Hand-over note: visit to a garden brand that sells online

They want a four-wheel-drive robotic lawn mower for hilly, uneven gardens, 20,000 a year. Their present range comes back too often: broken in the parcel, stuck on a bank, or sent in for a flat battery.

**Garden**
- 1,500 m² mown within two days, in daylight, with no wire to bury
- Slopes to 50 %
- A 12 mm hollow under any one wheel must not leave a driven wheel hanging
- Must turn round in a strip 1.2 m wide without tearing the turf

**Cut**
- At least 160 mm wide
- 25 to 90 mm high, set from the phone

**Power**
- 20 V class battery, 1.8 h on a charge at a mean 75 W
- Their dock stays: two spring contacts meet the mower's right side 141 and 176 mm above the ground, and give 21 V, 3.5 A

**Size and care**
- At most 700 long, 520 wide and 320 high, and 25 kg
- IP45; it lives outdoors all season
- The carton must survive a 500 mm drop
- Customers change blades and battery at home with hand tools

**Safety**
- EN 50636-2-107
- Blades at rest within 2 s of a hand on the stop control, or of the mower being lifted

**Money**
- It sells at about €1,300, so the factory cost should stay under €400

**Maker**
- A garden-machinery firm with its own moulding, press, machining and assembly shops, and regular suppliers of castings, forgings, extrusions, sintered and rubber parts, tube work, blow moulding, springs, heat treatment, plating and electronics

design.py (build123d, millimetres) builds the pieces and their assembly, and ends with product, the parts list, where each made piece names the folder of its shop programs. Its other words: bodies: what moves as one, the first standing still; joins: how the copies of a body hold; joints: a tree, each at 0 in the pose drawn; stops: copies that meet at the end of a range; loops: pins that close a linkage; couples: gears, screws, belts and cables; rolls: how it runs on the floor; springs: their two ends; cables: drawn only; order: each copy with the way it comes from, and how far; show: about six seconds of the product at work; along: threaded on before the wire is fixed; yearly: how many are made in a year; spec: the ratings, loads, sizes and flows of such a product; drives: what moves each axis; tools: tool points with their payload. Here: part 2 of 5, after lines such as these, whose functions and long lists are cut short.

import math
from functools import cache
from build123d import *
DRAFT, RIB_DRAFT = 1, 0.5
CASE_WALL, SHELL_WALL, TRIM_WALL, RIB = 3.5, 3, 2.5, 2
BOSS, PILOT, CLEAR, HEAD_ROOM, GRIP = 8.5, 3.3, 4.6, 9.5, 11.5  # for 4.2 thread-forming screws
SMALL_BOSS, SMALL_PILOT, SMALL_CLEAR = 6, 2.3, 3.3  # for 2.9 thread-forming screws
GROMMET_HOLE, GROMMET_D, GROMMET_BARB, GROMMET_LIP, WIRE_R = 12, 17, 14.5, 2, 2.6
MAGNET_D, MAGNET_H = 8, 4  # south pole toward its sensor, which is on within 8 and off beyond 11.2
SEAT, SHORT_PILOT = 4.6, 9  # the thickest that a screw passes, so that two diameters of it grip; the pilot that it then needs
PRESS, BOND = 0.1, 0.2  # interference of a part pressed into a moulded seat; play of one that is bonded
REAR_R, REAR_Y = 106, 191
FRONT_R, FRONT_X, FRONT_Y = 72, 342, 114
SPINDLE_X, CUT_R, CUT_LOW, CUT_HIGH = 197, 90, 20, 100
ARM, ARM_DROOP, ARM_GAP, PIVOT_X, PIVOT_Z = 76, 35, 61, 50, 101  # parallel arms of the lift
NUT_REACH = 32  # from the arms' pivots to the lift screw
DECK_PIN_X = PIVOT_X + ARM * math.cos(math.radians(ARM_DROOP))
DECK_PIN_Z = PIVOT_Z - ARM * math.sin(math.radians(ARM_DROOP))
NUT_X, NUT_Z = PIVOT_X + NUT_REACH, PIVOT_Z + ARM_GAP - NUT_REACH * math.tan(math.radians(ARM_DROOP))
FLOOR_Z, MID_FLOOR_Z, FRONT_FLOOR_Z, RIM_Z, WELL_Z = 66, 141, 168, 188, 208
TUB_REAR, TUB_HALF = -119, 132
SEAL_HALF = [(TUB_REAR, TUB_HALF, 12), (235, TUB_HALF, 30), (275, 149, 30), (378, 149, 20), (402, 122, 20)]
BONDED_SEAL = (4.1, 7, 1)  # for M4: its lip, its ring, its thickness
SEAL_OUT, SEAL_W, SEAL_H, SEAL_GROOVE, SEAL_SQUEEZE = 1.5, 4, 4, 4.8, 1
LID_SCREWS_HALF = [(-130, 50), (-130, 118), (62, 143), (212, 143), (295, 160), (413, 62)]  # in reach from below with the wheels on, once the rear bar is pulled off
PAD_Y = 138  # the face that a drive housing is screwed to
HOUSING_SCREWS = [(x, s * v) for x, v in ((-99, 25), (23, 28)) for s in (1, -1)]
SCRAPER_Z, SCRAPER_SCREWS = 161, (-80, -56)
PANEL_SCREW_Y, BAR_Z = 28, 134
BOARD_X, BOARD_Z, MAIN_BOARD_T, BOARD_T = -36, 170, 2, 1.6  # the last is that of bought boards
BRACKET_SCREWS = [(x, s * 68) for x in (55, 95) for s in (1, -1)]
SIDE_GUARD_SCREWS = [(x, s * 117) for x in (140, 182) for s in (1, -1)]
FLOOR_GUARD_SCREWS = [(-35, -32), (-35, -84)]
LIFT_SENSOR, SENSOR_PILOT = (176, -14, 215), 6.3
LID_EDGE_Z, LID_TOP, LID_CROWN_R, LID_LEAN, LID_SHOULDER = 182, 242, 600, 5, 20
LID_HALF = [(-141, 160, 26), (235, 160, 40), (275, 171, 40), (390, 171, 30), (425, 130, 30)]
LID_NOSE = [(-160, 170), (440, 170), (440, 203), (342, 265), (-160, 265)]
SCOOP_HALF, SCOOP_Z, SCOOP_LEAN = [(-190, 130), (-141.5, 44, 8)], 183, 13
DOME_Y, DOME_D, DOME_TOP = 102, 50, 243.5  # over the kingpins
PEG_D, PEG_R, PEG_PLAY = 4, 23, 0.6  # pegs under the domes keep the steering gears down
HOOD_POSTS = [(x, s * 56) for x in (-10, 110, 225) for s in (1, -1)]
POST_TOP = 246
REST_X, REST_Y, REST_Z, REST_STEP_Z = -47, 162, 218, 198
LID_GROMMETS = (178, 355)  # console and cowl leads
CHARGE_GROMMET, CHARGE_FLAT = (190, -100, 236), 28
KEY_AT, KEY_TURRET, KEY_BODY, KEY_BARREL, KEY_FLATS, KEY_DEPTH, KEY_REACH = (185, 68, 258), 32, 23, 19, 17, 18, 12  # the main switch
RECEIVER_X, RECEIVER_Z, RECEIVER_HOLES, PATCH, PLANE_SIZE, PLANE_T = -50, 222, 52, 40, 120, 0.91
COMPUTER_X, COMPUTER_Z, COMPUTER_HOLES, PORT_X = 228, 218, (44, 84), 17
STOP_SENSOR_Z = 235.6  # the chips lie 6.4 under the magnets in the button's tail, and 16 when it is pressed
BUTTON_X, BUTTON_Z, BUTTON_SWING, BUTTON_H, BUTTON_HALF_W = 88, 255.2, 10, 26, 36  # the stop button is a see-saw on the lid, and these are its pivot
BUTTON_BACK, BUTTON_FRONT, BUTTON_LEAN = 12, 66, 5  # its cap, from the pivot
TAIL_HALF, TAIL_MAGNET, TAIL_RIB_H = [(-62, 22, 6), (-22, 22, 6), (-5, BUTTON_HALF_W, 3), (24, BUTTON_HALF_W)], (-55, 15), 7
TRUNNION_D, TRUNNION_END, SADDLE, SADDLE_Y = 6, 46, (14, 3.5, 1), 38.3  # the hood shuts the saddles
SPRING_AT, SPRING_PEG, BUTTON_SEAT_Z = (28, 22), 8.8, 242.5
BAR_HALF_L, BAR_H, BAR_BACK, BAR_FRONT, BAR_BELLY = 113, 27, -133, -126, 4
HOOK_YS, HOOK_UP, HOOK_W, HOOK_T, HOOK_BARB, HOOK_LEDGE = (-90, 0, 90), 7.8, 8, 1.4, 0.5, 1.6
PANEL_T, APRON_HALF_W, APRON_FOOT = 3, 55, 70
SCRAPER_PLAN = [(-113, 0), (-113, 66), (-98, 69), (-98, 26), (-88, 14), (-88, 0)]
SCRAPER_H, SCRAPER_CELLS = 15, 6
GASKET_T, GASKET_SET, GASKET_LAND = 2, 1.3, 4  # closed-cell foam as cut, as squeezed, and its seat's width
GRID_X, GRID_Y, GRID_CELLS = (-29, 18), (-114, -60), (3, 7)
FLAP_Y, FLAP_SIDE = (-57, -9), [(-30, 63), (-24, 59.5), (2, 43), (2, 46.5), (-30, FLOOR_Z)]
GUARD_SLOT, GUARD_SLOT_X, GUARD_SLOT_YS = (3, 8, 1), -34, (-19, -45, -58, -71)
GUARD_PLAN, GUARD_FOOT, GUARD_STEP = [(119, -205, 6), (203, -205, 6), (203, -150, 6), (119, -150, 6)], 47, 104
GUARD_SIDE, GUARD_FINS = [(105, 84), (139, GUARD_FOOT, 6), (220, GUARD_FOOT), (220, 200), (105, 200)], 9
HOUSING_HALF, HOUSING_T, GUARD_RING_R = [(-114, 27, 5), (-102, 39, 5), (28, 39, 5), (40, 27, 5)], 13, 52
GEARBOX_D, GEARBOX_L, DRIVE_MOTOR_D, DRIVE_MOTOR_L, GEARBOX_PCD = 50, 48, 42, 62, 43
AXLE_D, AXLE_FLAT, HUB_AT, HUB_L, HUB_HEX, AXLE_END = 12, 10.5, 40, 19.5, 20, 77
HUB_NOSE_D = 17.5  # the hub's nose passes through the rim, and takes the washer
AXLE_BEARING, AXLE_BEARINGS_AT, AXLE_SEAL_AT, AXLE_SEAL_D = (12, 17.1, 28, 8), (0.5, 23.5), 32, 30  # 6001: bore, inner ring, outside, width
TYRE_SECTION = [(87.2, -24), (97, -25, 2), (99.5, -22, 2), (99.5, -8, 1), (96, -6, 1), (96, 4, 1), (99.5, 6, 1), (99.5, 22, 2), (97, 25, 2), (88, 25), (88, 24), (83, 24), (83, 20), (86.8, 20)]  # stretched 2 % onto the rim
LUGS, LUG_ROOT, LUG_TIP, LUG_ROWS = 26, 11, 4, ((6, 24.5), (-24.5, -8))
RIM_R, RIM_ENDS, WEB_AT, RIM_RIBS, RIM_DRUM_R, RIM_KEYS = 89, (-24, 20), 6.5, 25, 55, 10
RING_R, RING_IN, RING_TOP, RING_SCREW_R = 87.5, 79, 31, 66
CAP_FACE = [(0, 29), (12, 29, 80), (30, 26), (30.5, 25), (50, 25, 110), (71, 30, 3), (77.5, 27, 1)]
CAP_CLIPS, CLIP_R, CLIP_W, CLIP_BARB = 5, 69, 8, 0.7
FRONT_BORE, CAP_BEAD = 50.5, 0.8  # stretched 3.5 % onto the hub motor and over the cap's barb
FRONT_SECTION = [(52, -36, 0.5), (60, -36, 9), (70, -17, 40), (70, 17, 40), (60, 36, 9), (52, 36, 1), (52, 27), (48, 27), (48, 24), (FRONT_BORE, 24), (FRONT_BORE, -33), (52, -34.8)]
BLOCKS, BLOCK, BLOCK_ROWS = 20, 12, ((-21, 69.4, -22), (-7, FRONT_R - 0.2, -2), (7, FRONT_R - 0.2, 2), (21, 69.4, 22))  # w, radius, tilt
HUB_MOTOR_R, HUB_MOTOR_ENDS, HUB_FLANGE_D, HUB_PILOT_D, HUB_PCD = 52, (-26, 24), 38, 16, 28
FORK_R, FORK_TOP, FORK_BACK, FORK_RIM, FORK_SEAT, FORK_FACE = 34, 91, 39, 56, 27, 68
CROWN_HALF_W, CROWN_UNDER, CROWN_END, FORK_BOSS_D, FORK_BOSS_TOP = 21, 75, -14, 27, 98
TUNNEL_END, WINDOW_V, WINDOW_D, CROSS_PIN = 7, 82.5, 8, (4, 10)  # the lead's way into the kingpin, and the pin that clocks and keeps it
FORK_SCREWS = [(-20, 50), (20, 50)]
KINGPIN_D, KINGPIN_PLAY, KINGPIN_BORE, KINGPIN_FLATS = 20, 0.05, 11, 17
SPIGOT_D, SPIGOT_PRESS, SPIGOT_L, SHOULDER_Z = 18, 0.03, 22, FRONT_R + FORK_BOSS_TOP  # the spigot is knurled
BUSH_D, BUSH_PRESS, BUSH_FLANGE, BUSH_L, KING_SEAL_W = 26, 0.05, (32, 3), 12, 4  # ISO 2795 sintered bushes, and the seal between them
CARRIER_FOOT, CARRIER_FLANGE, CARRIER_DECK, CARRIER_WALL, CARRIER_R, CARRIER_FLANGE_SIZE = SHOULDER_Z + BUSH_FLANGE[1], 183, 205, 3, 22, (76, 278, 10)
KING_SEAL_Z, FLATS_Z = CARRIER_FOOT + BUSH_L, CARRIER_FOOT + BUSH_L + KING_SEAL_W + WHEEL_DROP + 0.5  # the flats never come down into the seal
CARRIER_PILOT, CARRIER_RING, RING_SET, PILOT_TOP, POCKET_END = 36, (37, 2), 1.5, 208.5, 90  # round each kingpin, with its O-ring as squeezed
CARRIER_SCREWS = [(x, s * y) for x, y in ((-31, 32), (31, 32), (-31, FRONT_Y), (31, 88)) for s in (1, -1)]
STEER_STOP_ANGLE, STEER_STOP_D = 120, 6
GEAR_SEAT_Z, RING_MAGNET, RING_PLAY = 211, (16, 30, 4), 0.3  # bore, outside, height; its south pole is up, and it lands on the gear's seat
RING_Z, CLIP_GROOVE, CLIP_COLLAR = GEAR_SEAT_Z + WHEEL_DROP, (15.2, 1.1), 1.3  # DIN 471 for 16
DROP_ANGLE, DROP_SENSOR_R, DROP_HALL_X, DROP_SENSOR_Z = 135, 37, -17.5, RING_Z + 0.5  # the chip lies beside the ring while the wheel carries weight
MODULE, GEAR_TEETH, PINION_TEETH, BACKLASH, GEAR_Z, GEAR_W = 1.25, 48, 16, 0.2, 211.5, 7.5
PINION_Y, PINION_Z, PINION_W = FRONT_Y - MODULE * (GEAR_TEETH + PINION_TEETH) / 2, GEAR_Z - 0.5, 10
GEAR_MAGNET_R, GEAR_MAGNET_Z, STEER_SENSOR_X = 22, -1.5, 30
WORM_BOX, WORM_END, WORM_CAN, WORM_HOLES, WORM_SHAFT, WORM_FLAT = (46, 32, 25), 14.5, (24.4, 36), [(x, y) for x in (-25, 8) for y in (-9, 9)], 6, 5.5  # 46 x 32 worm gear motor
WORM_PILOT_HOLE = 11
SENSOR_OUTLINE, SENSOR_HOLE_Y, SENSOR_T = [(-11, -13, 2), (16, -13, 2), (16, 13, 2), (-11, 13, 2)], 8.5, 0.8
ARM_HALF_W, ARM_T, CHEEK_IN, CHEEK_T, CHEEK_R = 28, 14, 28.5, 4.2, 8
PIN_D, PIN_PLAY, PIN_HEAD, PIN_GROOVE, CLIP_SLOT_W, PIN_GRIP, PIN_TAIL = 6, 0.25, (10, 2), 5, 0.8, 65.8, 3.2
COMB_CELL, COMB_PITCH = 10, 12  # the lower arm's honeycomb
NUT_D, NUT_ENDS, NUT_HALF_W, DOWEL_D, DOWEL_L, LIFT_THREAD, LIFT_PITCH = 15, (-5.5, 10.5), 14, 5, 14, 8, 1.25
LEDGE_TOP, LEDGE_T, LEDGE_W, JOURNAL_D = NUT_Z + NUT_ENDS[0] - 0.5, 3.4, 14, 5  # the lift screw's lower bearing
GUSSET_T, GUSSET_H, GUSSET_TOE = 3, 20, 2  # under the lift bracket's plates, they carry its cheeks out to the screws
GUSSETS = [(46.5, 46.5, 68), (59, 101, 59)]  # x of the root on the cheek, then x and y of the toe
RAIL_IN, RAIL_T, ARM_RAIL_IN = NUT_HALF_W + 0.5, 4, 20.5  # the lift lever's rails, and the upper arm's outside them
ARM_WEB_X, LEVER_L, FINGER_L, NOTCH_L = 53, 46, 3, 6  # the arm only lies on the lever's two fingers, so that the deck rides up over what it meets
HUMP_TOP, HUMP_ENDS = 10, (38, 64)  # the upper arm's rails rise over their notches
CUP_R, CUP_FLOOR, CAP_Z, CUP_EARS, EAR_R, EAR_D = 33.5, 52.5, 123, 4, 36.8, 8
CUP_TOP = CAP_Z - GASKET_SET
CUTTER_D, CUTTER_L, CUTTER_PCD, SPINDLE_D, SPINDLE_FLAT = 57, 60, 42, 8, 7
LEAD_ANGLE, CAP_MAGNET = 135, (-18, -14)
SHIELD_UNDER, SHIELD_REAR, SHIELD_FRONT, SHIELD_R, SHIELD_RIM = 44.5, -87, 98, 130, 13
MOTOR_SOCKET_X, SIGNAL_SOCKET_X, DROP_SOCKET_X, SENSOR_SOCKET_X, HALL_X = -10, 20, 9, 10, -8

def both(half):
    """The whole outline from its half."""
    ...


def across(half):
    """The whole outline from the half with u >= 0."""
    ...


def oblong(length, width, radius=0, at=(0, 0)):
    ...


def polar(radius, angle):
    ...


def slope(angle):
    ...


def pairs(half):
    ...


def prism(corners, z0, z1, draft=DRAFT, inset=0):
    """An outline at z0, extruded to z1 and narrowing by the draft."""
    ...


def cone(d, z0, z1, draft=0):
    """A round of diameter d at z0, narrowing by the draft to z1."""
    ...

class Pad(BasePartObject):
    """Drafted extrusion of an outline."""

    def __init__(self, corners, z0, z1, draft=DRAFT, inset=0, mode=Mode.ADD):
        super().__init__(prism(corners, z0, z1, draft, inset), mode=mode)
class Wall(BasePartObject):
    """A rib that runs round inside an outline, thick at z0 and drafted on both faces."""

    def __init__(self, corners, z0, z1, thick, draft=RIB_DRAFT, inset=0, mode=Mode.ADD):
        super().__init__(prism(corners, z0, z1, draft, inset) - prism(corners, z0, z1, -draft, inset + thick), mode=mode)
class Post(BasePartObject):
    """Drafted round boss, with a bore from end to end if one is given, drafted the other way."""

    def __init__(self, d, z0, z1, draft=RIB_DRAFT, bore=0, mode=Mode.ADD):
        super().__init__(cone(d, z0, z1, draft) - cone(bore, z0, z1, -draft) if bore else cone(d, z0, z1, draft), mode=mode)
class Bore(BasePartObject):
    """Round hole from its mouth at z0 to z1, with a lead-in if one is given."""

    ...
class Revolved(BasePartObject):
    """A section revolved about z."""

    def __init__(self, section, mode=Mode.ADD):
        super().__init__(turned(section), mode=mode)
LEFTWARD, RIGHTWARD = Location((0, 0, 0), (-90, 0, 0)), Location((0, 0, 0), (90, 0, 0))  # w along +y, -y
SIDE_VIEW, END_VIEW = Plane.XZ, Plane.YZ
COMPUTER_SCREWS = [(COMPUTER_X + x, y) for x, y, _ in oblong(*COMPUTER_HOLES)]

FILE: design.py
@cache
def lid_body(depth, foot):
    """The lid's room, depth inside its outer face and down to foot."""
    with BuildPart() as body:
        Pad(both(LID_HALF), foot, LID_TOP + 2, LID_LEAN, inset=depth - (LID_EDGE_Z - foot) * slope(LID_LEAN))
        with Locations(END_VIEW * Location((0, LID_TOP - LID_CROWN_R))):
            Post(2 * (LID_CROWN_R - depth), -200, 500, 0, mode=Mode.INTERSECT)
        fillet(body.edges().filter_by(lambda edge: min(v.Z for v in edge.vertices()) > foot + 1 and abs((edge @ 0.5).Y) + abs((edge @ 0.5).X - SPINDLE_X) > 100), LID_SHOULDER - depth)
        with Locations(*pairs([(FRONT_X, DOME_Y)])):
            Post(DOME_D - depth, DOME_TOP - depth, 215, -35)
        for (x, y, z), d in ((CHARGE_GROMMET, CHARGE_FLAT), (KEY_AT, KEY_TURRET)):
            with Locations((x, y)):
                Post(d - 2 * depth, z - depth, 215, -DRAFT)
        with Locations(SIDE_VIEW):
            Pad(LID_NOSE, -200, 200, 0, inset=depth, mode=Mode.INTERSECT)
        Pad(both(SCOOP_HALF), foot - 1, LID_TOP + 3, -SCOOP_LEAN, inset=(SCOOP_Z - foot + 1) * slope(SCOOP_LEAN) - depth, mode=Mode.SUBTRACT)
    return body.part


RECEIVER_SCREWS = [(RECEIVER_X + x, y) for x, y, _ in oblong(RECEIVER_HOLES, RECEIVER_HOLES)]
STOP_SENSORS = pairs([(BUTTON_X + TAIL_MAGNET[0] - HALL_X, TAIL_MAGNET[1])])
BUTTON_STOP = Vector(BUTTON_X, BUTTON_Z) + polar(BUTTON_FRONT, -BUTTON_SWING)  # x and z of the cap's front edge when it is pressed
GEAR_TOP = GEAR_Z + GEAR_W


def make_lid():
    with BuildPart() as inside:
        Wall(both(SEAL_HALF), RIM_Z + SEAL_H - SEAL_SQUEEZE, LID_TOP, RIB, -RIB_DRAFT, inset=-SEAL_OUT - RIB / 2)
        with Locations(*pairs(LID_SCREWS_HALF)):
            Post(BOSS, RIM_Z, LID_TOP, -RIB_DRAFT, bore=PILOT + 0.1)
        with Locations(*RECEIVER_SCREWS):
            Post(SMALL_BOSS, RECEIVER_Z + PLANE_T, LID_TOP, -RIB_DRAFT, bore=SMALL_PILOT)
        with Locations(*COMPUTER_SCREWS):
            Post(SMALL_BOSS, COMPUTER_Z + BOARD_T, LID_TOP, -RIB_DRAFT, bore=SMALL_PILOT)
        with Locations(*pairs([(FRONT_X + s * PEG_R, FRONT_Y) for s in (1, -1)])):
            Post(PEG_D, GEAR_TOP + PEG_PLAY, DOME_TOP, -DRAFT)
        add(lid_body(CASE_WALL / 2, LID_EDGE_Z - 2), mode=Mode.INTERSECT)
    with BuildPart() as rests:
        with Locations(*pairs([(REST_X, REST_Y - 4)])):
            Pad(oblong(4, 13, 1), LID_EDGE_Z + 1, REST_Z, RIB_DRAFT)
            Pad(oblong(12, 6, 1, (-5, 0)), LID_EDGE_Z + 1, REST_STEP_Z, RIB_DRAFT)
        add(lid_body(CASE_WALL / 2, LID_EDGE_Z - 2), mode=Mode.SUBTRACT)
    with BuildPart() as lid:
        add(lid_body(0, LID_EDGE_Z))
        add(lid_body(CASE_WALL, LID_EDGE_Z - 2), mode=Mode.SUBTRACT)
        add([inside.part, rests.part])
        with Locations(*HOOD_POSTS):
            Post(BOSS, LID_TOP - 4, POST_TOP)
            Post(BOSS, LID_TOP - 4, POST_TOP - GRIP - RIB)
            Bore(PILOT, POST_TOP, POST_TOP - GRIP)
        # the stop button's saddles, seats and stop, and its two sensors under them
        with Locations(*pairs([(BUTTON_X, SADDLE_Y)])):
            Pad(oblong(*SADDLE), LID_TOP - 3, BUTTON_Z + 2, RIB_DRAFT)
        with Locations(SIDE_VIEW * Location((BUTTON_X, BUTTON_Z))):
            Pad(across([(TRUNNION_D / 2 + 0.3, TRUNNION_D), (TRUNNION_D / 2 + 0.15, -TRUNNION_D / 2, TRUNNION_D / 2 - 0.2)]), -TRUNNION_END, TRUNNION_END, 0, mode=Mode.SUBTRACT)
        with Locations(*pairs([(BUTTON_X + x, y) for x, y in (TAIL_MAGNET, SPRING_AT)])):
            Post(MAGNET_D + 5, LID_TOP - 2, BUTTON_SEAT_Z)
        with Locations(*pairs([(BUTTON_X + SPRING_AT[0], SPRING_AT[1])])):
            Post(SPRING_PEG, BUTTON_SEAT_Z, BUTTON_SEAT_Z + 6, bore=SPRING_PEG - 2 * RIB)
        Pad(oblong(4, 30, 1, (BUTTON_STOP.X, 0)), LID_TOP - 2, BUTTON_STOP.Y)
        with Locations(*[(x, y + s * SENSOR_HOLE_Y) for x, y in STOP_SENSORS for s in (1, -1)]):
            for z in (STOP_SENSOR_Z, STOP_SENSOR_Z + SENSOR_PILOT + RIB):
                Post(SMALL_BOSS, LID_TOP - CASE_WALL / 2, z)
            Bore(SMALL_PILOT, STOP_SENSOR_Z, STOP_SENSOR_Z + SENSOR_PILOT)
        with Locations(*[(x, 0, LID_TOP) for x in LID_GROMMETS], CHARGE_GROMMET):
            Bore(GROMMET_HOLE, 1, -CASE_WALL - 1)
        with Locations(KEY_AT):
            add(two_flats(KEY_BARREL + 0.3, KEY_FLATS + 0.3, 0, -CASE_WALL), mode=Mode.SUBTRACT)
    return lid.part


BAR_OUTLINE = across([(BAR_HALF_L, BAR_H / 2, 13), (BAR_HALF_L, -BAR_H / 2, 13), (62, -BAR_H / 2, 150), (0, -BAR_H / 2 - BAR_BELLY - 1, 300)])
PANEL_OUTLINE = across([(BAR_HALF_L - 3, 13, 6), (BAR_HALF_L - 3, -15, 6), (APRON_HALF_W + 2, -15, 3), (APRON_HALF_W, APRON_FOOT - BAR_Z, 4)])
REARWARD = Location(Plane((TUB_REAR, 0, BAR_Z), x_dir=(0, -1, 0), z_dir=(-1, 0, 0)))
HOOKS = [Rot(0, 0, turn) * Pos(y, HOOK_UP) for turn in (0, 180) for y in HOOK_YS]
HOOK_RECESS = oblong(HOOK_W + 0.5, 2, 0, (0, 0.5))


def make_rear_panel():
    with BuildPart() as panel:
        Pad(PANEL_OUTLINE, 0, PANEL_T, 2)
        Wall(oblong(2 * BAR_HALF_L - 7, 26.5, 6, (0, -1)), PANEL_T, TUB_REAR - BAR_FRONT, RIB)
        Pad(oblong(2 * APRON_HALF_W - 26, RIB + 0.4, 1, (0, APRON_FOOT - BAR_Z + 2)), 0, -10, DRAFT)
        with Locations(*HOOKS):
            Pad(oblong(HOOK_W + 0.5, 3, 0, (0, -1.45)), 0, PANEL_T, 0, mode=Mode.SUBTRACT)
            Pad(HOOK_RECESS, 0, HOOK_LEDGE, 0, mode=Mode.SUBTRACT)
        with Locations((PANEL_SCREW_Y, 0), (-PANEL_SCREW_Y, 0)):
            Bore(CLEAR, 0, PANEL_T)
    return panel.part


def make_rear_bar():
    depth, catch = BAR_FRONT - BAR_BACK, BAR_FRONT - TUB_REAR + HOOK_LEDGE
    root, tip = depth - TRIM_WALL + 0.5, catch - 1.8
    with BuildPart() as hook:  # its back is sloped, so that the bar pulls off by hand
        Pad(oblong(HOOK_W, 6), root, tip, RIB_DRAFT)
        with Locations(END_VIEW):
            Pad([(-HOOK_T - 0.15, root), (-HOOK_T, tip), (-0.3, tip), (HOOK_BARB, catch - 0.6), (HOOK_BARB, catch - 0.45), (0, catch), (0, -1.5), (HOOK_BARB + 0.05, 0), (HOOK_BARB + 0.15, root)], -HOOK_W, HOOK_W, 0, mode=Mode.INTERSECT)
    with BuildPart() as bar:
        Pad(BAR_OUTLINE, 0, depth, 3)
        fillet(bar.faces().sort_by(Axis.Z)[-1].edges(), 2)
        Pad(BAR_OUTLINE, 0, depth - TRIM_WALL, 3, inset=TRIM_WALL + 1, mode=Mode.SUBTRACT)
        with Locations(*HOOKS):
            add(hook.part)
    return bar.part


SCRAPER_CHANNEL = oblong(42, HEAD_ROOM, 1, (SCRAPER_PLAN[-1][0] + 23, 0))


def make_scraper():
    back, front = SCRAPER_PLAN[0][0], SCRAPER_SCREWS[1] + 8
    pitch = (SCRAPER_PLAN[1][1] - RIB) / SCRAPER_CELLS
    with BuildPart() as cells:
        with Locations(*[END_VIEW * Location((0, RIB / 2 + (k + 0.5) * pitch)) for k in range(SCRAPER_CELLS)]):
            Pad(oblong(SCRAPER_H - 2 * TRIM_WALL, pitch - RIB, 1), back, front)
        with Locations(SIDE_VIEW):
            Pad([(x - TRIM_WALL, w) for x, w in SCRAPER_PLAN], -20, 20, 0, mode=Mode.INTERSECT)
    with BuildPart() as scraper:
        with Locations(END_VIEW):
            Pad(oblong(SCRAPER_H, 200, 0), back, front, RIB_DRAFT)
        with Locations(SIDE_VIEW):
            Pad([*SCRAPER_PLAN[:-1], (front, SEAT + 2), (front, 0)], -20, 20, 0, mode=Mode.INTERSECT)
        add(cells.part, mode=Mode.SUBTRACT)
        Pad(SCRAPER_CHANNEL, SEAT, 20, -DRAFT, mode=Mode.SUBTRACT)
        with Locations(*[(x, 0) for x in SCRAPER_SCREWS]):
            Bore(CLEAR, 0, SEAT)
    return scraper.part


@cache
def side_guard_body(depth, top):
    with BuildPart() as body:
        Pad(GUARD_PLAN, top, GUARD_STEP + depth, inset=depth - 1.5 - (top - MID_FLOOR_Z) * slope(DRAFT))
        Pad(GUARD_PLAN, GUARD_STEP + depth, GUARD_FOOT - 1, inset=depth + 0.6)
        with Locations(SIDE_VIEW):
            Pad(GUARD_SIDE, 100, 250, 0, inset=depth, mode=Mode.INTERSECT)
    return body.part


def make_side_guard():
    (back, outer, _), (front, inner, _) = GUARD_PLAN[0], GUARD_PLAN[2]
    with BuildPart() as guard:
        add(side_guard_body(0, MID_FLOOR_Z))
        Pad([(back + 6, inner - 2), (front - 6, inner - 2), (front - 6, inner + 42, 8), (back + 6, inner + 42, 8)], MID_FLOOR_Z, MID_FLOOR_Z - SHELL_WALL)
        with BuildPart(mode=Mode.PRIVATE) as fins:
            with Locations((back + 12, (outer + inner) / 2)):
                with GridLocations(0, 5.2, 1, GUARD_FINS):
                    Pad(oblong(21, 2.4), GUARD_FOOT + 24, GUARD_FOOT + 1, RIB_DRAFT)
            with Locations(SIDE_VIEW):
                Pad([(back, 90), (back, GUARD_FOOT + 4, 16), (back + 40, GUARD_FOOT), (back + 40, 90)], 100, 250, 0, mode=Mode.INTERSECT)
        with BuildPart(mode=Mode.PRIVATE) as gussets:
            with Locations((back + 11, inner + 19), (front - 11, inner + 19)):
                Pad(oblong(TRIM_WALL, 42), MID_FLOOR_Z - 1, GUARD_STEP, RIB_DRAFT)
            with Locations(END_VIEW):
                Pad([(inner - 1, GUARD_STEP + 2), (inner + 38, MID_FLOOR_Z - SHELL_WALL + 0.5), (inner + 38, MID_FLOOR_Z), (inner - 1, MID_FLOOR_Z)], 100, 250, 0, mode=Mode.INTERSECT)
        add([fins.part, gussets.part])
        add(side_guard_body(SHELL_WALL, MID_FLOOR_Z + 2), mode=Mode.SUBTRACT)
        with Locations(*SIDE_GUARD_SCREWS):
            Bore(CLEAR, MID_FLOOR_Z, MID_FLOOR_Z - SHELL_WALL)
        with Locations((front - 12, inner - 10)):
            Bore(5, GUARD_FOOT, GUARD_FOOT + SHELL_WALL)  # drain
    return guard.part


def make_left_side_guard():
    return make_side_guard().mirror(Plane.XZ)


def make_floor_guard():
    (back, front), (right, left), (rows, columns) = GRID_X, GRID_Y, GRID_CELLS
    long, wide = (front - back - RIB) / rows, (left - right - RIB) / columns
    with BuildPart() as guard:
        Pad(oblong(front - back, left - right, 3, ((back + front) / 2, (right + left) / 2)), FLOOR_Z, 44, RIB_DRAFT)
        with Locations(((back + front) / 2, (right + left) / 2)):
            with GridLocations(long, wide, rows, columns):
                Pad(oblong(long - RIB, wide - RIB, 1), FLOOR_Z, 44, -RIB_DRAFT, mode=Mode.SUBTRACT)
        with Locations(SIDE_VIEW):
            Pad([(back - 1, 60), (-5, 51, 40), (front + 1, 47), (front + 1, 70), (back - 1, 70)], 0, 150, 0, mode=Mode.INTERSECT)
            Pad(FLAP_SIDE, -FLAP_Y[1], -FLAP_Y[0], 0)
        Pad([(-41, right, 3), (back + 1, right), (back + 1, FLAP_Y[1] + 1), (-41, FLAP_Y[1] + 1, 3)], FLOOR_Z, FLOOR_Z - SHELL_WALL)
        with Locations(*FLOOR_GUARD_SCREWS):
            Bore(CLEAR, FLOOR_Z, FLOOR_Z - SHELL_WALL)
        with Locations(*[(GUARD_SLOT_X, y) for y in GUARD_SLOT_YS]):
            Pad(oblong(*GUARD_SLOT), FLOOR_Z, FLOOR_Z - SHELL_WALL, 0, mode=Mode.SUBTRACT)
    return guard.part


# ---- Rear drive and wheel
MOTOR_SCREWS = [polar(GEARBOX_PCD / 2, 45 + 90 * k) for k in range(4)]
CUP_OUT, AXLE_SEAT = 32, AXLE_BEARING[2] - 0.08  # the bearings are pressed in to shoulders, and shut in by the motor and the seal


def make_drive_housing(machined=True):
    _, _, bearing, wide = AXLE_BEARING
    with BuildPart() as housing:
        Pad(both(HOUSING_HALF), 0, HOUSING_T, 2)
        fillet(housing.faces().sort_by(Axis.Z)[-1].edges(), 2)
        Revolved([(0, 0), (GUARD_RING_R, 0), (GUARD_RING_R - 0.5, 27), (GUARD_RING_R - 2.9, 27), (GUARD_RING_R - 3.2, HOUSING_T), (0, HOUSING_T)])
        Pad(both(HOUSING_HALF), 0, HOUSING_T - SHELL_WALL, 2, inset=SHELL_WALL, mode=Mode.SUBTRACT)
        Bore(2 * (GUARD_RING_R - SHELL_WALL), 0, HOUSING_T - SHELL_WALL, 2)
        Post(2 * CUP_OUT, 0, HOUSING_T - 1, -DRAFT)
        with Locations(*HOUSING_SCREWS):
            Post(HEAD_ROOM + 2 * RIB, 0, HOUSING_T - 1, -DRAFT)
            Bore(HEAD_ROOM, SEAT, HOUSING_T + 1, -DRAFT)
            Bore(CLEAR, 0, SEAT)
        Bore(2 * (CUP_OUT - SHELL_WALL), CASE_WALL, HOUSING_T + 1, -DRAFT)
        Post(bearing + 6.8, CASE_WALL - 1, HUB_AT - 0.5)
        for angle in (0, 90):
            with Locations(Rot(0, 0, angle)):
                Pad(oblong(2 * CUP_OUT - 3, TRIM_WALL), CASE_WALL - 1, HOUSING_T - 1, RIB_DRAFT)
        for x in (-58, -80):
            Pad(oblong(RIB + 0.4, 2 * HOUSING_HALF[1][1] - 3, 0, (x, 0)), HOUSING_T - 1, 1, RIB_DRAFT)
        Bore(bearing - 2.6, 0, HUB_AT, -RIB_DRAFT)
        for mouth, shoulder in ((0, AXLE_BEARINGS_AT[0] + wide), (AXLE_SEAL_AT, AXLE_BEARINGS_AT[1])):
            if machined:
                Bore(AXLE_SEAT, mouth, shoulder, lead=0.4)
            else:
                Bore(AXLE_SEAT - 0.4, mouth, shoulder, DRAFT, lead=0.6)
        Bore(AXLE_SEAL_D - PRESS, HUB_AT - 0.5, AXLE_SEAL_AT, DRAFT, lead=0.4)
        with Locations(*MOTOR_SCREWS):
            Bore(4.5, 0, CASE_WALL)
    return housing.part


def flatted(d, flat, z0, z1, angle=0, draft=0):
    """A round with one flat, which faces angle."""
    return cone(d, z0, z1, draft) - Rot(0, 0, angle) * prism(oblong(d, 2 * d, 0, (flat, 0)), z0, z1, -draft)


def two_flats(d, flats, z0, z1, draft=0):
    return cone(d, z0, z1, draft) & prism(oblong(flats, 2 * d), z0, z1, draft)


def hexagon(flats, radius=0):
    return [(*polar(flats / math.sqrt(3), 60 * k), radius) for k in range(6)]


HUB_END = HUB_L + CASE_WALL


def make_wheel_hub(broached=True):
    with BuildPart() as hub:
        Pad(hexagon(HUB_HEX + 7, 4), 0, TRIM_WALL, 2)
        Pad(hexagon(HUB_HEX, 2), TRIM_WALL, HUB_L)
        Post(HUB_NOSE_D, HUB_L, HUB_END, DRAFT)
        if broached:
            add(flatted(AXLE_D + 0.1, AXLE_FLAT + 0.1, 0, HUB_END, 90), mode=Mode.SUBTRACT)
        else:
            for end in (0, HUB_END):
                add(flatted(AXLE_D - 1, AXLE_FLAT - 1, HUB_END / 2, end, 90, -2), mode=Mode.SUBTRACT)
    return hub.part


WHEEL_AT = REAR_Y - PAD_Y
WEB_TOP = WEB_AT + CASE_WALL
CLIP_ANGLES = [90 + 360 / CAP_CLIPS * k for k in range(CAP_CLIPS)]
RING_SCREWS = [polar(RING_SCREW_R, a + 720 / RIM_RIBS) for a in CLIP_ANGLES]
CLIP_SLOT = oblong(4, CLIP_W + 1, 0, (CLIP_R + 1.9, 0))
KEY_OUTLINE = oblong(4, 5, 1, (RIM_R - 0.5, 0))


def make_rear_rim():
    inboard, outboard = RIM_ENDS
    socket_end = HUB_AT + TRIM_WALL - WHEEL_AT + 0.3
    with BuildPart() as ribs:
        with PolarLocations(0, RIM_RIBS, 90 + 180 / RIM_RIBS):
            Pad(oblong(RIM_R - RIM_DRUM_R - 1, TRIM_WALL, 0, ((RIM_R + RIM_DRUM_R) / 2 - 1.5, 0)), WEB_AT + 1, inboard, RIB_DRAFT)
        with PolarLocations(0, 6, 30):
            Pad(oblong(RIM_DRUM_R - 13, TRIM_WALL, 0, ((RIM_DRUM_R + 10) / 2, 0)), WEB_AT + 1, socket_end, RIB_DRAFT)
        Revolved([(0, inboard - 1), (RIM_R, inboard - 1), (RIM_R, inboard + 1), (RIM_DRUM_R - 3, -16), (0, -16)], mode=Mode.SUBTRACT)
    with BuildPart() as rim:
        Revolved([(0, WEB_AT), (RIM_R - 3.8, WEB_AT), (RIM_R - 3, inboard), (RIM_R, inboard), (RIM_R - 0.4, outboard), (RIM_R - 3.5, outboard), (RIM_R - 3.8, WEB_TOP), (0, WEB_TOP)])
        Revolved([(RIM_DRUM_R - 3, WEB_AT + 1), (RIM_DRUM_R - 2.6, -18), (RIM_DRUM_R - 0.4, -18), (RIM_DRUM_R, WEB_AT + 1)])
        add(ribs.part)
        Pad(hexagon(HUB_HEX + 7, 4), WEB_AT + 1, socket_end, RIB_DRAFT)
        Pad(hexagon(HUB_HEX + 0.1, 2), socket_end - 0.3, WEB_AT, mode=Mode.SUBTRACT)
        Bore(HUB_NOSE_D + 0.3, WEB_AT, WEB_TOP)
        with PolarLocations(0, RIM_KEYS):
            Pad(KEY_OUTLINE, inboard, outboard - 6, RIB_DRAFT)
        with Locations(*RING_SCREWS):
            Post(BOSS, WEB_AT + 1, WEB_TOP - GRIP - 0.5)
            Bore(PILOT, WEB_TOP, WEB_TOP - GRIP - 0.5)
        with PolarLocations(0, CAP_CLIPS, CLIP_ANGLES[0]):
            Pad(CLIP_SLOT, WEB_AT, WEB_TOP, 0, mode=Mode.SUBTRACT)
    return rim.part


def make_rear_tyre():
    with BuildPart() as tyre:
        Revolved(TYRE_SECTION)
        lug = both([(97, LUG_ROOT / 2), (REAR_R, LUG_TIP / 2, 1)])
        for row, (w0, w1) in enumerate(LUG_ROWS):
            with PolarLocations(0, LUGS, (1 - row) * 180 / LUGS):
                Pad(lug, w0, w1, 0)
        with PolarLocations(0, RIM_KEYS):
            Pad(KEY_OUTLINE, RIM_ENDS[0] - 1, RIM_ENDS[1] - 5.5, RIB_DRAFT, inset=-0.1, mode=Mode.SUBTRACT)
    return tyre.part


RING_FLANGE = WEB_TOP + TRIM_WALL


def make_wheel_ring():
    bead = RIM_ENDS[1] + 3.6  # squeezes the tyre's lip against the rim
    with BuildPart() as ring:
        Revolved([(59, WEB_TOP), (RING_IN + 1.9, WEB_TOP), (RING_IN + 2.4, RING_TOP - TRIM_WALL), (RING_R - 2.5, RING_TOP - TRIM_WALL), (RING_R - 2.3, bead), (RING_R, bead), (RING_R - 0.3, RING_TOP, 1.5), (RING_IN, RING_TOP, 1), (RING_IN - 0.6, RING_FLANGE), (59, RING_FLANGE)])
        with Locations(*RING_SCREWS):
            Bore(CLEAR, WEB_TOP, RING_FLANGE)
        with PolarLocations(0, CAP_CLIPS, CLIP_ANGLES[0]):
            Pad(CLIP_SLOT, WEB_TOP, RING_FLANGE, 0, inset=-0.9, mode=Mode.SUBTRACT)
    return ring.part


CAP_BACK = [(75.3, RING_FLANGE), (75, 25.5), (71, 27.4), (50, 22.5, 110), (29, 22.5), (28.5, 23.7), (12, 26.5, 80), (0, 26.5)]
CLIP_WINDOW = oblong(2.5, CLIP_W + 0.2, 0, (CLIP_R - 1.25, 0))
CLIP_CATCH = WEB_AT - 0.1


def make_wheel_cap():
    with BuildPart() as clip:
        Pad(oblong(8, CLIP_W, 0, (CLIP_R, 0)), 2, 28.5, -RIB_DRAFT)
        with Locations(SIDE_VIEW):
            Pad([(CLIP_R + 2.5, 28.5), (CLIP_R + 1.8, 2), (CLIP_R + 0.6, 2), (CLIP_R - 0.1 - CLIP_BARB, CLIP_CATCH - 0.8), (CLIP_R - 0.1 - CLIP_BARB, 28.5)], -CLIP_W, CLIP_W, 0, mode=Mode.INTERSECT)
    with BuildPart() as cap:
        Revolved([*CAP_FACE, (77.8, RING_FLANGE), *CAP_BACK])
        with PolarLocations(0, CAP_CLIPS, CLIP_ANGLES[0]):
            add(clip.part)
            Pad(CLIP_WINDOW, CLIP_CATCH, 33, -RIB_DRAFT - 0.1, mode=Mode.SUBTRACT)
        with Locations(*[Rot(0, 0, angle) * SIDE_VIEW.location for angle in CLIP_ANGLES]):
            Pad([(50, 25.2), (CLIP_R, 28), (CLIP_R, 33), (50, 33)], -CLIP_W / 2, CLIP_W / 2, 0, mode=Mode.SUBTRACT)  # notch
    return cap.part


# ---- Front wheel, fork and steering
FORK_OUTLINE = across([(FORK_R, FORK_TOP, 8), (FORK_R, -FORK_R, FORK_R - 0.5)])
CROWN_OUTLINE = oblong(2 * CROWN_HALF_W, FORK_TOP - CROWN_UNDER, 4, (0, (FORK_TOP + CROWN_UNDER) / 2))
FORK_PLATE = FORK_BACK + CASE_WALL
CROWN_PLAN = across([(CROWN_HALF_W + 2, -FORK_RIM), (0.2 - CROWN_END, -TUNNEL_END, 30), (-0.3 - CROWN_END, -CROWN_END, 13)])
HUB_SCREW_AT, HUB_SCREWS = FORK_SEAT + 5, [polar(HUB_PCD / 2, 45 + 90 * k) for k in range(4)]


def make_fork(machined=True):
    with BuildPart() as tray:
        Pad(FORK_OUTLINE, FORK_RIM, FORK_PLATE, 2.5, inset=SHELL_WALL)
        fillet(tray.faces().sort_by(Axis.Z)[0].edges(), 1.5)
    with BuildPart() as crown:
        Pad(CROWN_OUTLINE, FORK_PLATE, CROWN_END - 1, 0.8)
        add(LEFTWARD * prism(CROWN_PLAN, 0, FORK_BOSS_TOP, 0), mode=Mode.INTERSECT)
    with BuildPart() as tunnel:
        Pad(CROWN_OUTLINE, FORK_PLATE, TUNNEL_END, 1.3, inset=TRIM_WALL)
        add(LEFTWARD * prism(CROWN_PLAN, 0, FORK_BOSS_TOP, 0, TRIM_WALL), mode=Mode.INTERSECT)
        with Locations(LEFTWARD):
            Bore(SPIGOT_D + 2 * CASE_WALL, 0, FORK_BOSS_TOP)
    with BuildPart() as fork:
        Pad(FORK_OUTLINE, FORK_PLATE, FORK_BACK, 1.5)
        Pad(FORK_OUTLINE, FORK_PLATE, FORK_RIM, 1.5)
        add(tray.part, mode=Mode.SUBTRACT)
        add(crown.part)
        Post(48, FORK_BACK + 1, FORK_SEAT, 6)
        with Locations(*FORK_SCREWS):
            Post(7.5, FORK_PLATE - 1, FORK_RIM, 1.5)
        with Locations((-13, 48), (13, 48)):
            Pad(oblong(3, 54, 1), FORK_PLATE - 1, FORK_RIM - 6, 2)
        with Locations(LEFTWARD):
            Post(FORK_BOSS_D, FORK_TOP - 3, FORK_BOSS_TOP, 1.5)
        add(tunnel.part, mode=Mode.SUBTRACT)
        Pad(CROWN_OUTLINE, FORK_PLATE, FORK_RIM + 1, -1.3, inset=TRIM_WALL, mode=Mode.SUBTRACT)
        Bore(40, FORK_PLATE, HUB_SCREW_AT, 6)
        Bore(HUB_PILOT_D + 0.1, FORK_SEAT, HUB_SCREW_AT, -2)
        with Locations(*HUB_SCREWS):
            Bore(5.5, FORK_SEAT, HUB_SCREW_AT, -2)
        with Locations((0, WINDOW_V)):
            Bore(WINDOW_D, SPIGOT_D / 2 + CASE_WALL + 0.5, 0, 2)
        with Locations(LEFTWARD):
            if machined:
                Bore(SPIGOT_D, FORK_BOSS_TOP, CROWN_UNDER - 1, lead=0.5)
            else:
                Bore(SPIGOT_D - 0.8, FORK_BOSS_TOP, CROWN_UNDER - 1, 1.5)
        if machined:
            with Locations((0, WINDOW_V)):
                Bore(CROSS_PIN[0], CROWN_END - 1, 0)
            with Locations(*FORK_SCREWS):
                Bore(4, FORK_RIM, FORK_RIM - 9)
                Bore(3.3, FORK_RIM, FORK_RIM - 12)
    return fork.part


def make_fork_cover():
    with BuildPart() as room:
        Pad(FORK_OUTLINE, FORK_BACK, FORK_FACE - TRIM_WALL, inset=-0.4)
        fillet(room.faces().sort_by(Axis.Z)[-1].edges(), 6.5)
    with BuildPart() as cover:
        Pad(FORK_OUTLINE, FORK_BACK, FORK_FACE, inset=-0.4 - TRIM_WALL)
        fillet(cover.faces().sort_by(Axis.Z)[-1].edges(), 9)
        add(room.part, mode=Mode.SUBTRACT)
        with Locations(*FORK_SCREWS):
            Post(HEAD_ROOM + 2 * RIB, FORK_RIM, FORK_FACE - 1, -DRAFT)
            Bore(HEAD_ROOM, FORK_RIM + TRIM_WALL, FORK_FACE, -DRAFT)
            Bore(4.5, FORK_RIM, FORK_RIM + TRIM_WALL)
    return cover.part


def make_front_tyre():
    with BuildPart() as tyre:
        Revolved(FRONT_SECTION)
        with Locations(*[Rot(0, 0, (k + row % 2 / 2) * 360 / BLOCKS) * Location((radius, 0, w), (0, 90 - tilt, 0)) for row, (w, radius, tilt) in enumerate(BLOCK_ROWS) for k in range(BLOCKS)]):
            Pad(oblong(BLOCK - 2, BLOCK - 1), 0, -4, -25)
    return tyre.part

def make_hub_cap():
    seat = -HUB_MOTOR_ENDS[0]
    with BuildPart() as cap:
        Revolved([(0, 37), (20, 37, 150), (38, 36), (38.3, 35.2), (HUB_MOTOR_R + 0.2, 34.8, 1.5), (HUB_MOTOR_R + 0.3, seat + 3.2), (HUB_MOTOR_R + 0.3 + CAP_BEAD, seat + 2.5), (HUB_MOTOR_R + 0.35 + CAP_BEAD, seat), (HUB_MOTOR_R - 2, seat), (HUB_MOTOR_R - 2.3, 32.4), (37, 32.8), (36.5, 33.6), (20, 34.5, 150), (0, 34.5)])
    return cap.part


CLIP_Z = RING_Z + RING_MAGNET[2] + RING_PLAY
KINGPIN_TOP, RING_SEAT_D = CLIP_Z + CLIP_GROOVE[1] + CLIP_COLLAR, RING_MAGNET[0] - 0.1


def make_kingpin():
    """Along z from the shoulder that sits on the fork; the lead comes in from -y."""
    flats, seat, groove, top = (z - SHOULDER_Z for z in (FLATS_Z, RING_Z, CLIP_Z, KINGPIN_TOP))
    journal, spigot, bore, end = (KINGPIN_D - KINGPIN_PLAY) / 2, (SPIGOT_D + SPIGOT_PRESS) / 2, KINGPIN_BORE / 2, RING_SEAT_D / 2
    with BuildPart() as pin:
        Revolved([(bore, -SPIGOT_L), (spigot - 0.5, -SPIGOT_L), (spigot, 1.5 - SPIGOT_L), (spigot, 0), (journal, 0), (journal, seat - 1.5), (journal - 0.5, seat), (end, seat), (end, groove), (CLIP_GROOVE[0] / 2, groove), (CLIP_GROOVE[0] / 2, groove + CLIP_GROOVE[1]), (end, groove + CLIP_GROOVE[1]), (end, top - 0.3), (end - 0.3, top), (bore, top)])
        with GridLocations(KINGPIN_FLATS + KINGPIN_D, 0, 2, 1):
            Pad(oblong(KINGPIN_D, KINGPIN_D), flats, top, 0, mode=Mode.SUBTRACT)
        with Locations(SIDE_VIEW * Location((0, WINDOW_V - FORK_BOSS_TOP))):
            Bore(WINDOW_D, SPIGOT_D, 0)
            Bore(CROSS_PIN[0], -SPIGOT_D, 0)
    return pin.part


def gear_outline(teeth, turn=0, inset=0):
    """Involute teeth of 20 degrees, drawn inset inside their true shape."""
    pitch = MODULE * teeth / 2
    base, root, tip = pitch * math.cos(math.radians(20)), pitch - 1.25 * MODULE - inset, pitch + MODULE - inset
    involute = lambda r: math.degrees(math.tan(math.acos(base / r)) - math.acos(base / r))
    half = lambda r: 90 / teeth - math.degrees(BACKLASH / 4 / pitch + 1.2 * inset / r) + involute(pitch) - involute(max(r, base))
    radii = [root + (tip - root) * k / 5 for k in range(6)]
    edges = []
    for k in range(teeth):
        mid = turn + 360 * k / teeth
        edges.append(Edge.make_spline([Vector(polar(r, mid - half(r))) for r in radii]))
        edges.append(Edge.make_line(polar(tip, mid - half(tip)), polar(tip, mid + half(tip))))
        edges.append(Edge.make_spline([Vector(polar(r, mid + half(r))) for r in radii[::-1]]))
        edges.append(Edge.make_line(polar(root, mid + half(root)), polar(root, mid + 360 / teeth - half(root))))
    return Face(Wire(edges))


GEAR_WELL_D = RING_MAGNET[1] + 1


def make_steering_gear():
    """Dished for the ring magnet; the kingpin's flats slide through its hub."""
    foot, floor, seat, rim = FLATS_Z + 0.5 - GEAR_Z, PILOT_TOP - GEAR_Z, GEAR_SEAT_Z - GEAR_Z, MODULE * GEAR_TEETH / 2 - 4.5
    with BuildPart() as gear:
        extrude(gear_outline(GEAR_TEETH), GEAR_W, dir=(0, 0, 1))
        Bore(2 * rim, 0, GEAR_W - SHELL_WALL, DRAFT)
        Post(GEAR_WELL_D + 2 * TRIM_WALL, floor, GEAR_W - 1, -DRAFT)
        Post(BUSH_D - 0.3, floor, foot)
        with Locations((GEAR_MAGNET_R, 0)):
            Post(MAGNET_D + 4, GEAR_W - 1, GEAR_MAGNET_Z)
            Bore(MAGNET_D + BOND, GEAR_MAGNET_Z, GEAR_MAGNET_Z + MAGNET_H, lead=0.3)
        Bore(GEAR_WELL_D, seat, GEAR_W, -DRAFT)
        add(two_flats(KINGPIN_D + 0.2, KINGPIN_FLATS + 0.2, foot, seat, -RIB_DRAFT), mode=Mode.SUBTRACT)
    return gear.part


def make_steering_pinion():
    with BuildPart() as pinion:
        loft([Pos(0, 0, z) * gear_outline(PINION_TEETH, 180 / PINION_TEETH, z * slope(RIB_DRAFT)) for z in (0, PINION_W)], ruled=True)
        add(flatted(WORM_SHAFT + BOND / 4, WORM_FLAT + BOND / 4, 0, PINION_W, draft=-RIB_DRAFT), mode=Mode.SUBTRACT)
    return pinion.part


CARRIER_OUTLINE = oblong(2 * CARRIER_R, 2 * (POCKET_END + CARRIER_WALL), 6)
CARRIER_TOP = CARRIER_DECK + CARRIER_WALL
STEER_MOTORS = [Location((0, s * PINION_Y, CARRIER_DECK), (0, 0, s * 90)) for s in (1, -1)]
STEER_SENSORS = [Location((STEER_SENSOR_X, s * FRONT_Y, CARRIER_DECK)) for s in (1, -1)]
DROP_SENSORS = [Location((0, s * FRONT_Y, DROP_SENSOR_Z), (0, 0, -s * DROP_ANGLE)) * Pos(DROP_SENSOR_R, 0) for s in (1, -1)]
SENSOR_POSTS = [(place * Pos(0, s * SENSOR_HOLE_Y)).position for place in STEER_SENSORS + DROP_SENSORS for s in (1, -1)]


def make_front_carrier(machined=True):
    """About the middle between the steering axes."""
    flange_top = CARRIER_FLANGE + CARRIER_WALL
    with BuildPart() as pocket:
        Pad(oblong(2 * (CARRIER_R - CARRIER_WALL), 2 * POCKET_END, 3), CARRIER_FLANGE, CARRIER_DECK, 2)
        fillet(pocket.faces().sort_by(Axis.Z)[-1].edges(), 1)
    with BuildPart() as carrier:
        Pad(oblong(*CARRIER_FLANGE_SIZE), CARRIER_FLANGE, flange_top, 3)
        Pad(CARRIER_OUTLINE, flange_top, CARRIER_TOP)
        fillet(carrier.faces().sort_by(Axis.Z)[-1].edges(), 1.5)
        with Locations(*pairs([(0, FRONT_Y)])):
            Post(CARRIER_PILOT, CARRIER_FLANGE, CARRIER_FOOT, 1.5)
            Post(BUSH_D + 2 * CASE_WALL, flange_top, PILOT_TOP, DRAFT)
            with Locations(*[Rot(0, 0, s * STEER_STOP_ANGLE) * Pos(GEAR_MAGNET_R, 0) for s in (1, -1)]):
                Post(STEER_STOP_D, GEAR_Z + 2, flange_top, -DRAFT)
                Pad(oblong(8, CARRIER_WALL + 1, 0, (-4, 0)), flange_top, CARRIER_DECK)
            for end in (CARRIER_FOOT, PILOT_TOP):
                if machined:
                    Bore(BUSH_D, end, KING_SEAL_Z, lead=0.5)
                else:
                    Bore(BUSH_D - 0.5, end, KING_SEAL_Z, DRAFT, lead=0.75)
        with Locations(*[Location((0, s * FRONT_Y), (0, 0, s * (STEER_STOP_ANGLE - 180))) for s in (1, -1)]):
            Pad(oblong(13, CARRIER_WALL + 1, 0, (GEAR_MAGNET_R - 1.5, 0)), flange_top, CARRIER_DECK)  # with the inner stop's rib, it ties each pilot to the beam
        for x, y, z in SENSOR_POSTS:
            with Locations((x, y)):
                Post(SMALL_BOSS + 0.5, z, flange_top - 1, -1.2)
                if machined:
                    Bore(3, z, z - 6)
                    Bore(2.5, z, z - 8.5)
        add(pocket.part, mode=Mode.SUBTRACT)
        with Locations(*CARRIER_SCREWS):
            Bore(CLEAR, CARRIER_FLANGE, flange_top, -3)
        with Locations(*STEER_MOTORS):
            Bore(11.4, 0, CARRIER_WALL, 3)
            with Locations(*WORM_HOLES):
                Bore(3.8, 0, CARRIER_WALL, 3)
        Bore(24, CARRIER_DECK, CARRIER_TOP, 3)  # for the motors' leads
    return carrier.part


# ---- Lift and cutter
CHEEK_Y = CHEEK_IN + CHEEK_T / 2
PIN_HOLE = PIN_D + PIN_PLAY
BRACKET_BACK = PIVOT_X - CHEEK_R - 1
LEDGE_SIDE = [(BRACKET_BACK + 2.5, LEDGE_TOP - LEDGE_T), (NUT_X + 5.5, LEDGE_TOP - LEDGE_T), (NUT_X + 5.4, LEDGE_TOP), (BRACKET_BACK + 6.5, LEDGE_TOP), (BRACKET_BACK + 4.5, MID_FLOOR_Z - CASE_WALL), (BRACKET_BACK + 2.5, MID_FLOOR_Z - CASE_WALL)]


def gusset(root, toe, z):
    """A drafted rib that hangs from the height z, deepest at its root."""
    run = Vector(toe) - Vector(root)
    with BuildPart() as rib:
        Pad(oblong(run.length, GUSSET_T, 0, (run.length / 2, 0)), 0, -GUSSET_H, RIB_DRAFT)
        with Locations(SIDE_VIEW):
            Pad([(0, 0), (0, -GUSSET_H), (run.length, -GUSSET_TOE), (run.length, 0)], -GUSSET_T, GUSSET_T, 0, mode=Mode.INTERSECT)
    return Plane((*root, z), x_dir=run, z_dir=(0, 0, 1)) * rib.part


def make_lift_bracket():
    under, back = MID_FLOOR_Z - CASE_WALL, BRACKET_BACK
    with BuildPart() as cheeks:
        with Locations(*pairs([(PIVOT_X + 3, CHEEK_Y)])):
            Pad(oblong(24, CHEEK_T), under, PIVOT_Z - CHEEK_R - 1, RIB_DRAFT)
            Pad(oblong(24, CHEEK_T), under, PIVOT_Z + ARM_GAP + CHEEK_R + 1, RIB_DRAFT)
        with Locations(SIDE_VIEW):
            Pad([(back - 2, PIVOT_Z - CHEEK_R), (PIVOT_X + CHEEK_R, PIVOT_Z - CHEEK_R, 7), (PIVOT_X + 14, under), (PIVOT_X + CHEEK_R, PIVOT_Z + ARM_GAP + CHEEK_R, 7), (back - 2, PIVOT_Z + ARM_GAP + CHEEK_R)], -50, 50, 0, mode=Mode.INTERSECT)
    with BuildPart() as bracket:
        add(cheeks.part)
        for s in (1, -1):
            Pad([(x, s * y, r) for x, y, r in ((back + 4, CHEEK_Y, 0), (PIVOT_X + 13, CHEEK_Y, 0), (104, 58, 6), (104, 77, 6), (back + 4, 77, 6))], under, MID_FLOOR_Z)
            for root_x, toe_x, toe_y in GUSSETS:
                add(gusset((root_x, s * CHEEK_Y), (toe_x, s * toe_y), under))
        Pad(oblong(CASE_WALL, 2 * CHEEK_Y, 0, (back + 2.5, 0)), under, PIVOT_Z + 14, RIB_DRAFT)
        with Locations(SIDE_VIEW):
            Pad(LEDGE_SIDE, -LEDGE_W / 2, LEDGE_W / 2, 0)
        with Locations((NUT_X, 0)):
            Bore(JOURNAL_D + 0.3, LEDGE_TOP, LEDGE_TOP - LEDGE_T, lead=0.4)
        with Locations(*BRACKET_SCREWS):
            Bore(CLEAR, under, MID_FLOOR_Z)
        with Locations(*[SIDE_VIEW * Location((PIVOT_X, z)) for z in (PIVOT_Z, PIVOT_Z + ARM_GAP)]):
            Bore(PIN_HOLE, -40, 40)
    return bracket.part


def make_lower_arm():
    """Along x from its pivot."""
    with BuildPart() as arm:
        for z in (ARM_T / 2, -ARM_T / 2):
            Pad(oblong(ARM, 2 * ARM_HALF_W, 0, (ARM / 2, 0)), 0, z)
        with BuildPart(mode=Mode.PRIVATE) as cells:
            with Locations(*[(ARM / 2 + i * COMB_PITCH * math.sqrt(3) / 2, (j + i % 2 / 2) * COMB_PITCH) for i in range(-3, 4) for j in range(-2, 3)]):
                Pad(hexagon(COMB_CELL, 1), -ARM_T / 2, ARM_T / 2 - SHELL_WALL)
            Pad(oblong(ARM - ARM_T, 2 * (ARM_HALF_W - TRIM_WALL), 0, (ARM / 2, 0)), -ARM_T / 2, ARM_T / 2, mode=Mode.INTERSECT)
        add(cells.part.solids().filter_by(lambda cell: cell.volume > 150), mode=Mode.SUBTRACT)
        with Locations(*[SIDE_VIEW * Location((x, 0)) for x in (0, ARM)]):
            Post(ARM_T - 0.4, -ARM_HALF_W - 0.2, ARM_HALF_W + 0.2, 0)
            Bore(PIN_HOLE, -ARM_HALF_W - 0.2, ARM_HALF_W + 0.2)
    return arm.part


SLOT_ENDS = (NUT_REACH - 0.5, NUT_REACH / math.cos(math.radians(ARM_DROOP)) + 0.5)
ARM_SLOT = oblong(SLOT_ENDS[1] - SLOT_ENDS[0] + DOWEL_D + 0.2, DOWEL_D + 0.2, DOWEL_D / 2, (sum(SLOT_ENDS) / 2, 0))


def make_lift_lever():
    """Along x from the upper arm's pivot, which it shares; the nut's dowels run in its slots."""
    with BuildPart() as lever:
        with Locations(*pairs([(0, RAIL_IN + RAIL_T / 2)])):
            for z in (ARM_T / 2, -ARM_T / 2):
                Pad(oblong(LEVER_L, RAIL_T, 0, (LEVER_L / 2, 0)), 0, z)
        with Locations(*pairs([(LEVER_L - FINGER_L / 2, ARM_RAIL_IN)])):
            Pad(oblong(FINGER_L, 2 * RAIL_T), 0, -ARM_T / 2)
        Pad(oblong(16, 2 * RAIL_IN + 2, 0, (8, 0)), -SHELL_WALL / 2, SHELL_WALL / 2, 0)
        with Locations(SIDE_VIEW):
            Post(ARM_T - 0.4, 0.3 - ARM_RAIL_IN, ARM_RAIL_IN - 0.3, 0)
            Bore(PIN_HOLE, -ARM_RAIL_IN, ARM_RAIL_IN)
            Pad(ARM_SLOT, -ARM_RAIL_IN, ARM_RAIL_IN, 0, mode=Mode.SUBTRACT)
    return lever.part


def make_upper_arm():
    with BuildPart() as arm:
        with Locations(*pairs([(ARM / 2, ARM_RAIL_IN + RAIL_T / 2)])):
            for z in (HUMP_TOP, -ARM_T / 2):
                Pad(oblong(ARM, RAIL_T), 0, z)
        with Locations(SIDE_VIEW):
            Pad([(0, -ARM_T), (0, ARM_T / 2), *[(x, HUMP_TOP) for x in HUMP_ENDS], (ARM, ARM_T / 2), (ARM, -ARM_T)], -ARM_HALF_W, ARM_HALF_W, 0, mode=Mode.INTERSECT)
        Pad(oblong(NOTCH_L, 2 * ARM_HALF_W, 0, (LEVER_L - FINGER_L / 2, 0)), 0, -ARM_T, -DRAFT, mode=Mode.SUBTRACT)
        Pad(oblong(ARM - ARM_WEB_X, 2 * ARM_RAIL_IN + 2, 0, ((ARM + ARM_WEB_X) / 2, 0)), 0, SHELL_WALL, 0)
        with Locations(LEFTWARD, RIGHTWARD):
            Post(ARM_T - 0.4, ARM_RAIL_IN, ARM_HALF_W + 0.2, 0)
        with Locations(SIDE_VIEW * Location((ARM, 0))):
            Post(ARM_T - 0.4, -ARM_HALF_W - 0.2, ARM_HALF_W + 0.2, 0)
        with Locations(*[SIDE_VIEW * Location((x, 0)) for x in (0, ARM)]):
            Bore(PIN_HOLE, -ARM_HALF_W - 0.2, ARM_HALF_W + 0.2)
    return arm.part


DOWEL_IN = 6  # the dowels' inner ends


def make_lift_nut(tapped=True):
    with BuildPart() as nut:
        for z in NUT_ENDS:
            Post(NUT_D, 0, z, DRAFT)
        with Locations(SIDE_VIEW):
            Post(DOWEL_D + 5.5, -NUT_HALF_W, NUT_HALF_W, 0)
            for s in (1, -1):
                Bore(DOWEL_D - PRESS, s * NUT_HALF_W, s * DOWEL_IN, lead=0.3)
        if tapped:
            Bore(LIFT_THREAD, *NUT_ENDS)
        else:
            for z in NUT_ENDS:
                Bore(6.2, 0, z, -DRAFT)
    return nut.part


MOTOR_GASKET = oblong(*WORM_BOX[:2], 3, (WORM_END - WORM_BOX[0] / 2, 0))
MOTOR_GASKET_HOLES = [(WORM_PILOT_HOLE, (0, 0)), *[(SMALL_BOSS + 0.4, place) for place in WORM_HOLES]]


def make_motor_gasket():
    """Between the lift motor and the well's roof."""
    with BuildPart() as gasket:
        Pad(MOTOR_GASKET, 0, GASKET_T, 0)
        for d, place in MOTOR_GASKET_HOLES:
            with Locations(place):
                Hole(d / 2)
    return gasket.part


def make_pivot_pin():
    """Along -z from under its head."""
    r, (head, high) = PIN_D / 2, PIN_HEAD
    with BuildPart() as pin:
        Revolved([(0, high), (head / 2, high, 0.6), (head / 2, 0), (r, 0), (r, -PIN_GRIP), (PIN_GROOVE / 2, -PIN_GRIP), (PIN_GROOVE / 2, -PIN_GRIP - CLIP_SLOT_W), (r, -PIN_GRIP - CLIP_SLOT_W), (r, 0.5 - PIN_GRIP - PIN_TAIL), (r - 0.5, -PIN_GRIP - PIN_TAIL), (0, -PIN_GRIP - PIN_TAIL)])
    return pin.part


CUTTER_FACE = CUP_FLOOR + CASE_WALL
CUTTER_SCREWS = [polar(CUTTER_PCD / 2, 45 + 90 * k) for k in range(4)]
CAP_SCREWS = [polar(EAR_R, 360 / CUP_EARS * k) for k in range(CUP_EARS)]
SHIELD_TOP = SHIELD_UNDER + SHELL_WALL
DECK_PINS = [(DECK_PIN_X - SPINDLE_X, DECK_PIN_Z + k * ARM_GAP) for k in (0, 1)]
LEAD_W, LEAD_Z = 9, CUP_TOP - 4.5  # the notch for the lead's bush
LEAD_NOTCH = across([(LEAD_W / 2 + 0.3, CUP_TOP + 1), (LEAD_W / 2, LEAD_Z - LEAD_W / 2, 4)])


def make_motor_carrier():
    """About the spindle."""
    (x, low), (_, high) = DECK_PINS
    with BuildPart() as cheeks:
        with Locations(*pairs([((x - 12) / 2, CHEEK_Y)])):
            Pad(oblong(12 - x, CHEEK_T), CUP_TOP, low - CHEEK_R - 1, RIB_DRAFT)
            Pad(oblong(12 - x, CHEEK_T), CUP_TOP, high + CHEEK_R + 1)
        with Locations(SIDE_VIEW):
            Pad([(x - CHEEK_R + 0.8, low - CHEEK_R, 7), (x + 14, low - CHEEK_R, 4), (x + 24, CUTTER_FACE), (-4, CUTTER_FACE), (-4, CUP_TOP), (x + 18, CUP_TOP), (x + 10, high + CHEEK_R, 4), (x - CHEEK_R, high + CHEEK_R, 3.4)], -50, 50, 0, mode=Mode.INTERSECT)
    with BuildPart() as carrier:
        Post(2 * CUP_R, CUP_TOP, CUP_FLOOR, RIB_DRAFT)
        add(cheeks.part)
        Pad(oblong(SHELL_WALL, 2 * CHEEK_Y, 0, (x + 30, 0)), CUP_TOP, CUTTER_FACE + 14, RIB_DRAFT)
        with Locations(*CAP_SCREWS):
            Post(EAR_D, CUP_TOP, CUP_TOP - 10)
            Bore(SMALL_PILOT + 0.1, CUP_TOP, CUP_TOP - 10, RIB_DRAFT)
        Bore(2 * (CUP_R - CASE_WALL), CUP_TOP + 5, CUTTER_FACE, RIB_DRAFT)
        Post(29, CUP_FLOOR + 1, SHIELD_UNDER + 0.5)
        with Locations(*CUTTER_SCREWS):
            Post(BOSS + 0.5, CUP_FLOOR + 1, SHIELD_TOP + BONDED_SEAL[2])
            Bore(4.5, SHIELD_TOP, CUTTER_FACE)
        Bore(22 - PRESS, SHIELD_UNDER + 0.5, CUP_FLOOR, lead=0.4)  # for an 8 x 22 x 7 seal
        Bore(18.2, CUTTER_FACE, CUP_FLOOR, lead=0.4)  # the motor's pilot
        with Locations(Rot(0, 0, LEAD_ANGLE) * END_VIEW.location):
            Pad(LEAD_NOTCH, CUP_R - 6, CUP_R + 20, 0, mode=Mode.SUBTRACT)
        with Locations(*[SIDE_VIEW * Location(p) for p in DECK_PINS]):
            Bore(PIN_HOLE, -40, 40)
    return carrier.part
